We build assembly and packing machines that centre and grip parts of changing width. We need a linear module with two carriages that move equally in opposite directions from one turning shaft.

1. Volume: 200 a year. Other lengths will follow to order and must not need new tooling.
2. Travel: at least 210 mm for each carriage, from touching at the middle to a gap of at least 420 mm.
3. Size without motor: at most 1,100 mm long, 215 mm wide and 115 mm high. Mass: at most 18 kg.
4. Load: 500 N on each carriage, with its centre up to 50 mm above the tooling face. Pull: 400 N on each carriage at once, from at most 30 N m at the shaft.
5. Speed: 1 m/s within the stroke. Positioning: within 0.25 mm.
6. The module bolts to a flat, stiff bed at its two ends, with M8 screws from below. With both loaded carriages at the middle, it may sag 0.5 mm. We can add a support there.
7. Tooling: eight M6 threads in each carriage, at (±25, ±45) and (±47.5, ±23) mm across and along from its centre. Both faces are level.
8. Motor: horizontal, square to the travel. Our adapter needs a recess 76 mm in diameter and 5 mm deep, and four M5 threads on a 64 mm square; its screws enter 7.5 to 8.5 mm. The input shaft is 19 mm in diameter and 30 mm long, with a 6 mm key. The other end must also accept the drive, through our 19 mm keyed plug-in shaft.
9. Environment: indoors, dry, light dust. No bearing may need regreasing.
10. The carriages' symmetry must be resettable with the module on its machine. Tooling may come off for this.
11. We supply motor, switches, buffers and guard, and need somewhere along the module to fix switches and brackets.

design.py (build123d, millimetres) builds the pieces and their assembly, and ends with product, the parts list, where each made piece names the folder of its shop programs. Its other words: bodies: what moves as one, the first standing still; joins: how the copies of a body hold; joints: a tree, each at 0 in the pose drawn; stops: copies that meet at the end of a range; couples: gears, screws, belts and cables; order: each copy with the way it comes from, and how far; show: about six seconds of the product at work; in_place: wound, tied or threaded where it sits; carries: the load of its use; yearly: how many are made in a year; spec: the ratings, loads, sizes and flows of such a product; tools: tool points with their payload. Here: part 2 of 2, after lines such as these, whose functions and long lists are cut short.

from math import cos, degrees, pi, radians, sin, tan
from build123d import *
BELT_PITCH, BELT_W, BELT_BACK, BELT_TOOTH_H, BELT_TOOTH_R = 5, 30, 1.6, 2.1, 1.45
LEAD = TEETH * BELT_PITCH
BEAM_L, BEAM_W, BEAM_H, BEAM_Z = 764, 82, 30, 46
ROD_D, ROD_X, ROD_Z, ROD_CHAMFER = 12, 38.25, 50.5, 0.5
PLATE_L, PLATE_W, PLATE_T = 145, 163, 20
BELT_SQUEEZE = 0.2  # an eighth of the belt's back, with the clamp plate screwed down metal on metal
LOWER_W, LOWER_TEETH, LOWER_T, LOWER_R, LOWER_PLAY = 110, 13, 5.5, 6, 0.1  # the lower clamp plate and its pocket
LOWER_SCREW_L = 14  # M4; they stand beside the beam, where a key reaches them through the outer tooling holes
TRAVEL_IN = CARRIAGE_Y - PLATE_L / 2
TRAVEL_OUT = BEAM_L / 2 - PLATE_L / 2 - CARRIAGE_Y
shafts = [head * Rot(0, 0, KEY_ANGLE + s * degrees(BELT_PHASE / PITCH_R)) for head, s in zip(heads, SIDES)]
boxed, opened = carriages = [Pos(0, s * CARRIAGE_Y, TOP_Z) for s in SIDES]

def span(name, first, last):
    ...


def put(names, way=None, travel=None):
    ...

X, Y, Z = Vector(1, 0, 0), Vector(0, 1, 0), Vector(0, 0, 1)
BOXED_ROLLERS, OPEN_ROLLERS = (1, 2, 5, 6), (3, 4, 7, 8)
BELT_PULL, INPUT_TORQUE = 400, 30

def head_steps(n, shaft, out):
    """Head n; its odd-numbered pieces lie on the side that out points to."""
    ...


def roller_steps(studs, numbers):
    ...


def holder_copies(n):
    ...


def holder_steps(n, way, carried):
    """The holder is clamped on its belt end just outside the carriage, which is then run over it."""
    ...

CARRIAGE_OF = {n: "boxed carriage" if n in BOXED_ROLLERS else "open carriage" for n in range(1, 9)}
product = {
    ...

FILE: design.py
    # Bare hard stops: buffers, limit switches and the guard over the closing gap belong to the buyer's machine.
    "stops": [
        {"joint": "open carriage", "at": TRAVEL_OUT, "between": ["Open carriage plate-1", "End plate-2"]},
        {"joint": "boxed carriage", "at": TRAVEL_OUT, "between": ["Boxed carriage plate-1", "End plate-1"]},
        *[{"joint": joint, "at": -TRAVEL_IN, "between": ["Open carriage plate-1", "Boxed carriage plate-1"]} for joint in ("open carriage", "boxed carriage")],
    ],
    "couples": [
        {"follows": "idler", "drive": "input", "between": ["Pulley-2", "Pulley-1"], "belt": "Belt-1"},
        {"follows": "open carriage", "drive": "input", "ratio": LEAD / 360, "between": ["Pulley-1", "Clamp plate-2"], "belt": "Belt-1"},
        # The belt's other end runs from the open carriage to the idler, and draws that carriage outward.
        {"follows": "open carriage", "drive": "idler", "ratio": LEAD / 360, "between": ["Pulley-2", "Clamp plate-1"], "belt": "Belt-1"},
        {"follows": "boxed carriage", "drive": "input", "ratio": LEAD / 360, "between": ["Pulley-1", "Lower clamp plate-1"], "belt": "Belt-1"},
        # The rollers only idle on the rods; no drive passes through them.
        *[{"follows": f"roller {n}", "drive": body, "between": [f"Roller-{n}", "Guide rod-1" if n < 5 else "Guide rod-2"], "friction": True} for n, body in CARRIAGE_OF.items()],
    ],
    "order": [
        put(["Beam-1"]),
        put(["Guide rod-1"], -X, ROD_D),
        put(["Guide rod-2"], X, ROD_D),
        {"group": "boxed carriage", "steps": [put(["Boxed carriage plate-1"]), *roller_steps((1, 2), BOXED_ROLLERS)]},
        {"group": "open carriage", "steps": [put(["Open carriage plate-1"]), *roller_steps((3, 4), OPEN_ROLLERS), put(["Anchor block-1"], Y, PLATE_L), put(["Anchor pin-1"], Z, 20)]},
        put(["@boxed carriage"], -Y, BEAM_L / 2),
        put(["@open carriage"], Y, BEAM_L / 2),
        *head_steps(1, "Drive shaft-1", X),
        *head_steps(2, "Idler axle-1", -X),
        *[step for n, way in ((1, -Y), (2, Y)) for step in (
            put(span("Dowel", 2 * n - 1, 2 * n), way, 15),
            put([f"End plate-{n}"], way, 20),
            put(span("Beam screw", 4 * n - 3, 4 * n), way, 40),
            put(span("Dowel", 2 * n + 3, 2 * n + 4), way, 15),
            put([f"@head {n}"], way, 20),
            put(span("Head screw", 4 * n - 3, 4 * n), way, 110))],
        # The belt's end is pushed into a chute and the shaft is turned: the chamber leads it round and out of the other chute.
        {"put": ["Belt-1"], "in_place": "threaded"},
        *holder_steps(1, Y, []),
        *holder_steps(2, -Y, holder_copies(1)),
        # The lower run is clamped while the belt is slack, with the cross plate on a spacer until the side plates carry it.
        {"put": ["Lower clamp plate-1"], "path": [[0, 0, BELT_TOOTH_H + 2 * BELT_SQUEEZE], [LOWER_W, 0, 0]]},
        put(["Cross plate-1"], -Z, 10),
        *[{"put": span("Cross plate screw", k, k + 1), "path": [[0, 0, LOWER_SCREW_L + 0.5], list(way * BEAM_W)]} for k, way in ((1, -X), (3, X))],
        *[step for n, way in ((1, X), (2, -X)) for step in (
            put(span("Dowel", 3 * n + 6, 3 * n + 8), way, 15),
            put([f"Side plate-{n}"], way, 20),
            put(span("Side screw", 5 * n - 4, 5 * n), way, 35))],
        # The belt is tensioned to 700 N a run, so that no span goes slack: with the carriages closed, the upper span to the idler rings at 120 Hz.
        *[put(span("Tension screw", 2 * n - 1, 2 * n), way, 70) for n, way in ((1, Y), (2, -Y))],
        put(span("Lock screw", 1, 4), Z, 15),
        put(["Input key-1"], (shafts[0] * Pos(X)).position - shafts[0].position, 10),
    ],
    # With both closed the beam sags 0.35 on its bolted feet alone, and under 0.05 with a bracket at its middle.
    "tools": [{"on": plate, "at": list(place.position), "payload_kg": 50} for plate, place in (("Boxed carriage plate-1", boxed), ("Open carriage plate-1", opened))],
    "carries": [{"on": [plate], "newtons": 500} for plate in ("Boxed carriage plate-1", "Open carriage plate-1")],
    "show": [
        {"move": {"input": 280}, "seconds": 1.5},
        {"move": {"input": -125}, "seconds": 2},
        {"move": {"input": 150}, "seconds": 1.5},
        {"move": {"input": 0}, "seconds": 1},
    ],
    "spec": {
        "grams": 13000,
        "size": [966, 193, 101.5],
        "work": [{"drive": "input", "by": "motor", "out": carriage, "travel": TRAVEL_IN + TRAVEL_OUT, "newtons": BELT_PULL, "rated": 1000 * INPUT_TORQUE} for carriage in ("open carriage", "boxed carriage")],
        "loads": [{"joint": "input", "newton_metres": INPUT_TORQUE}],
    },
}
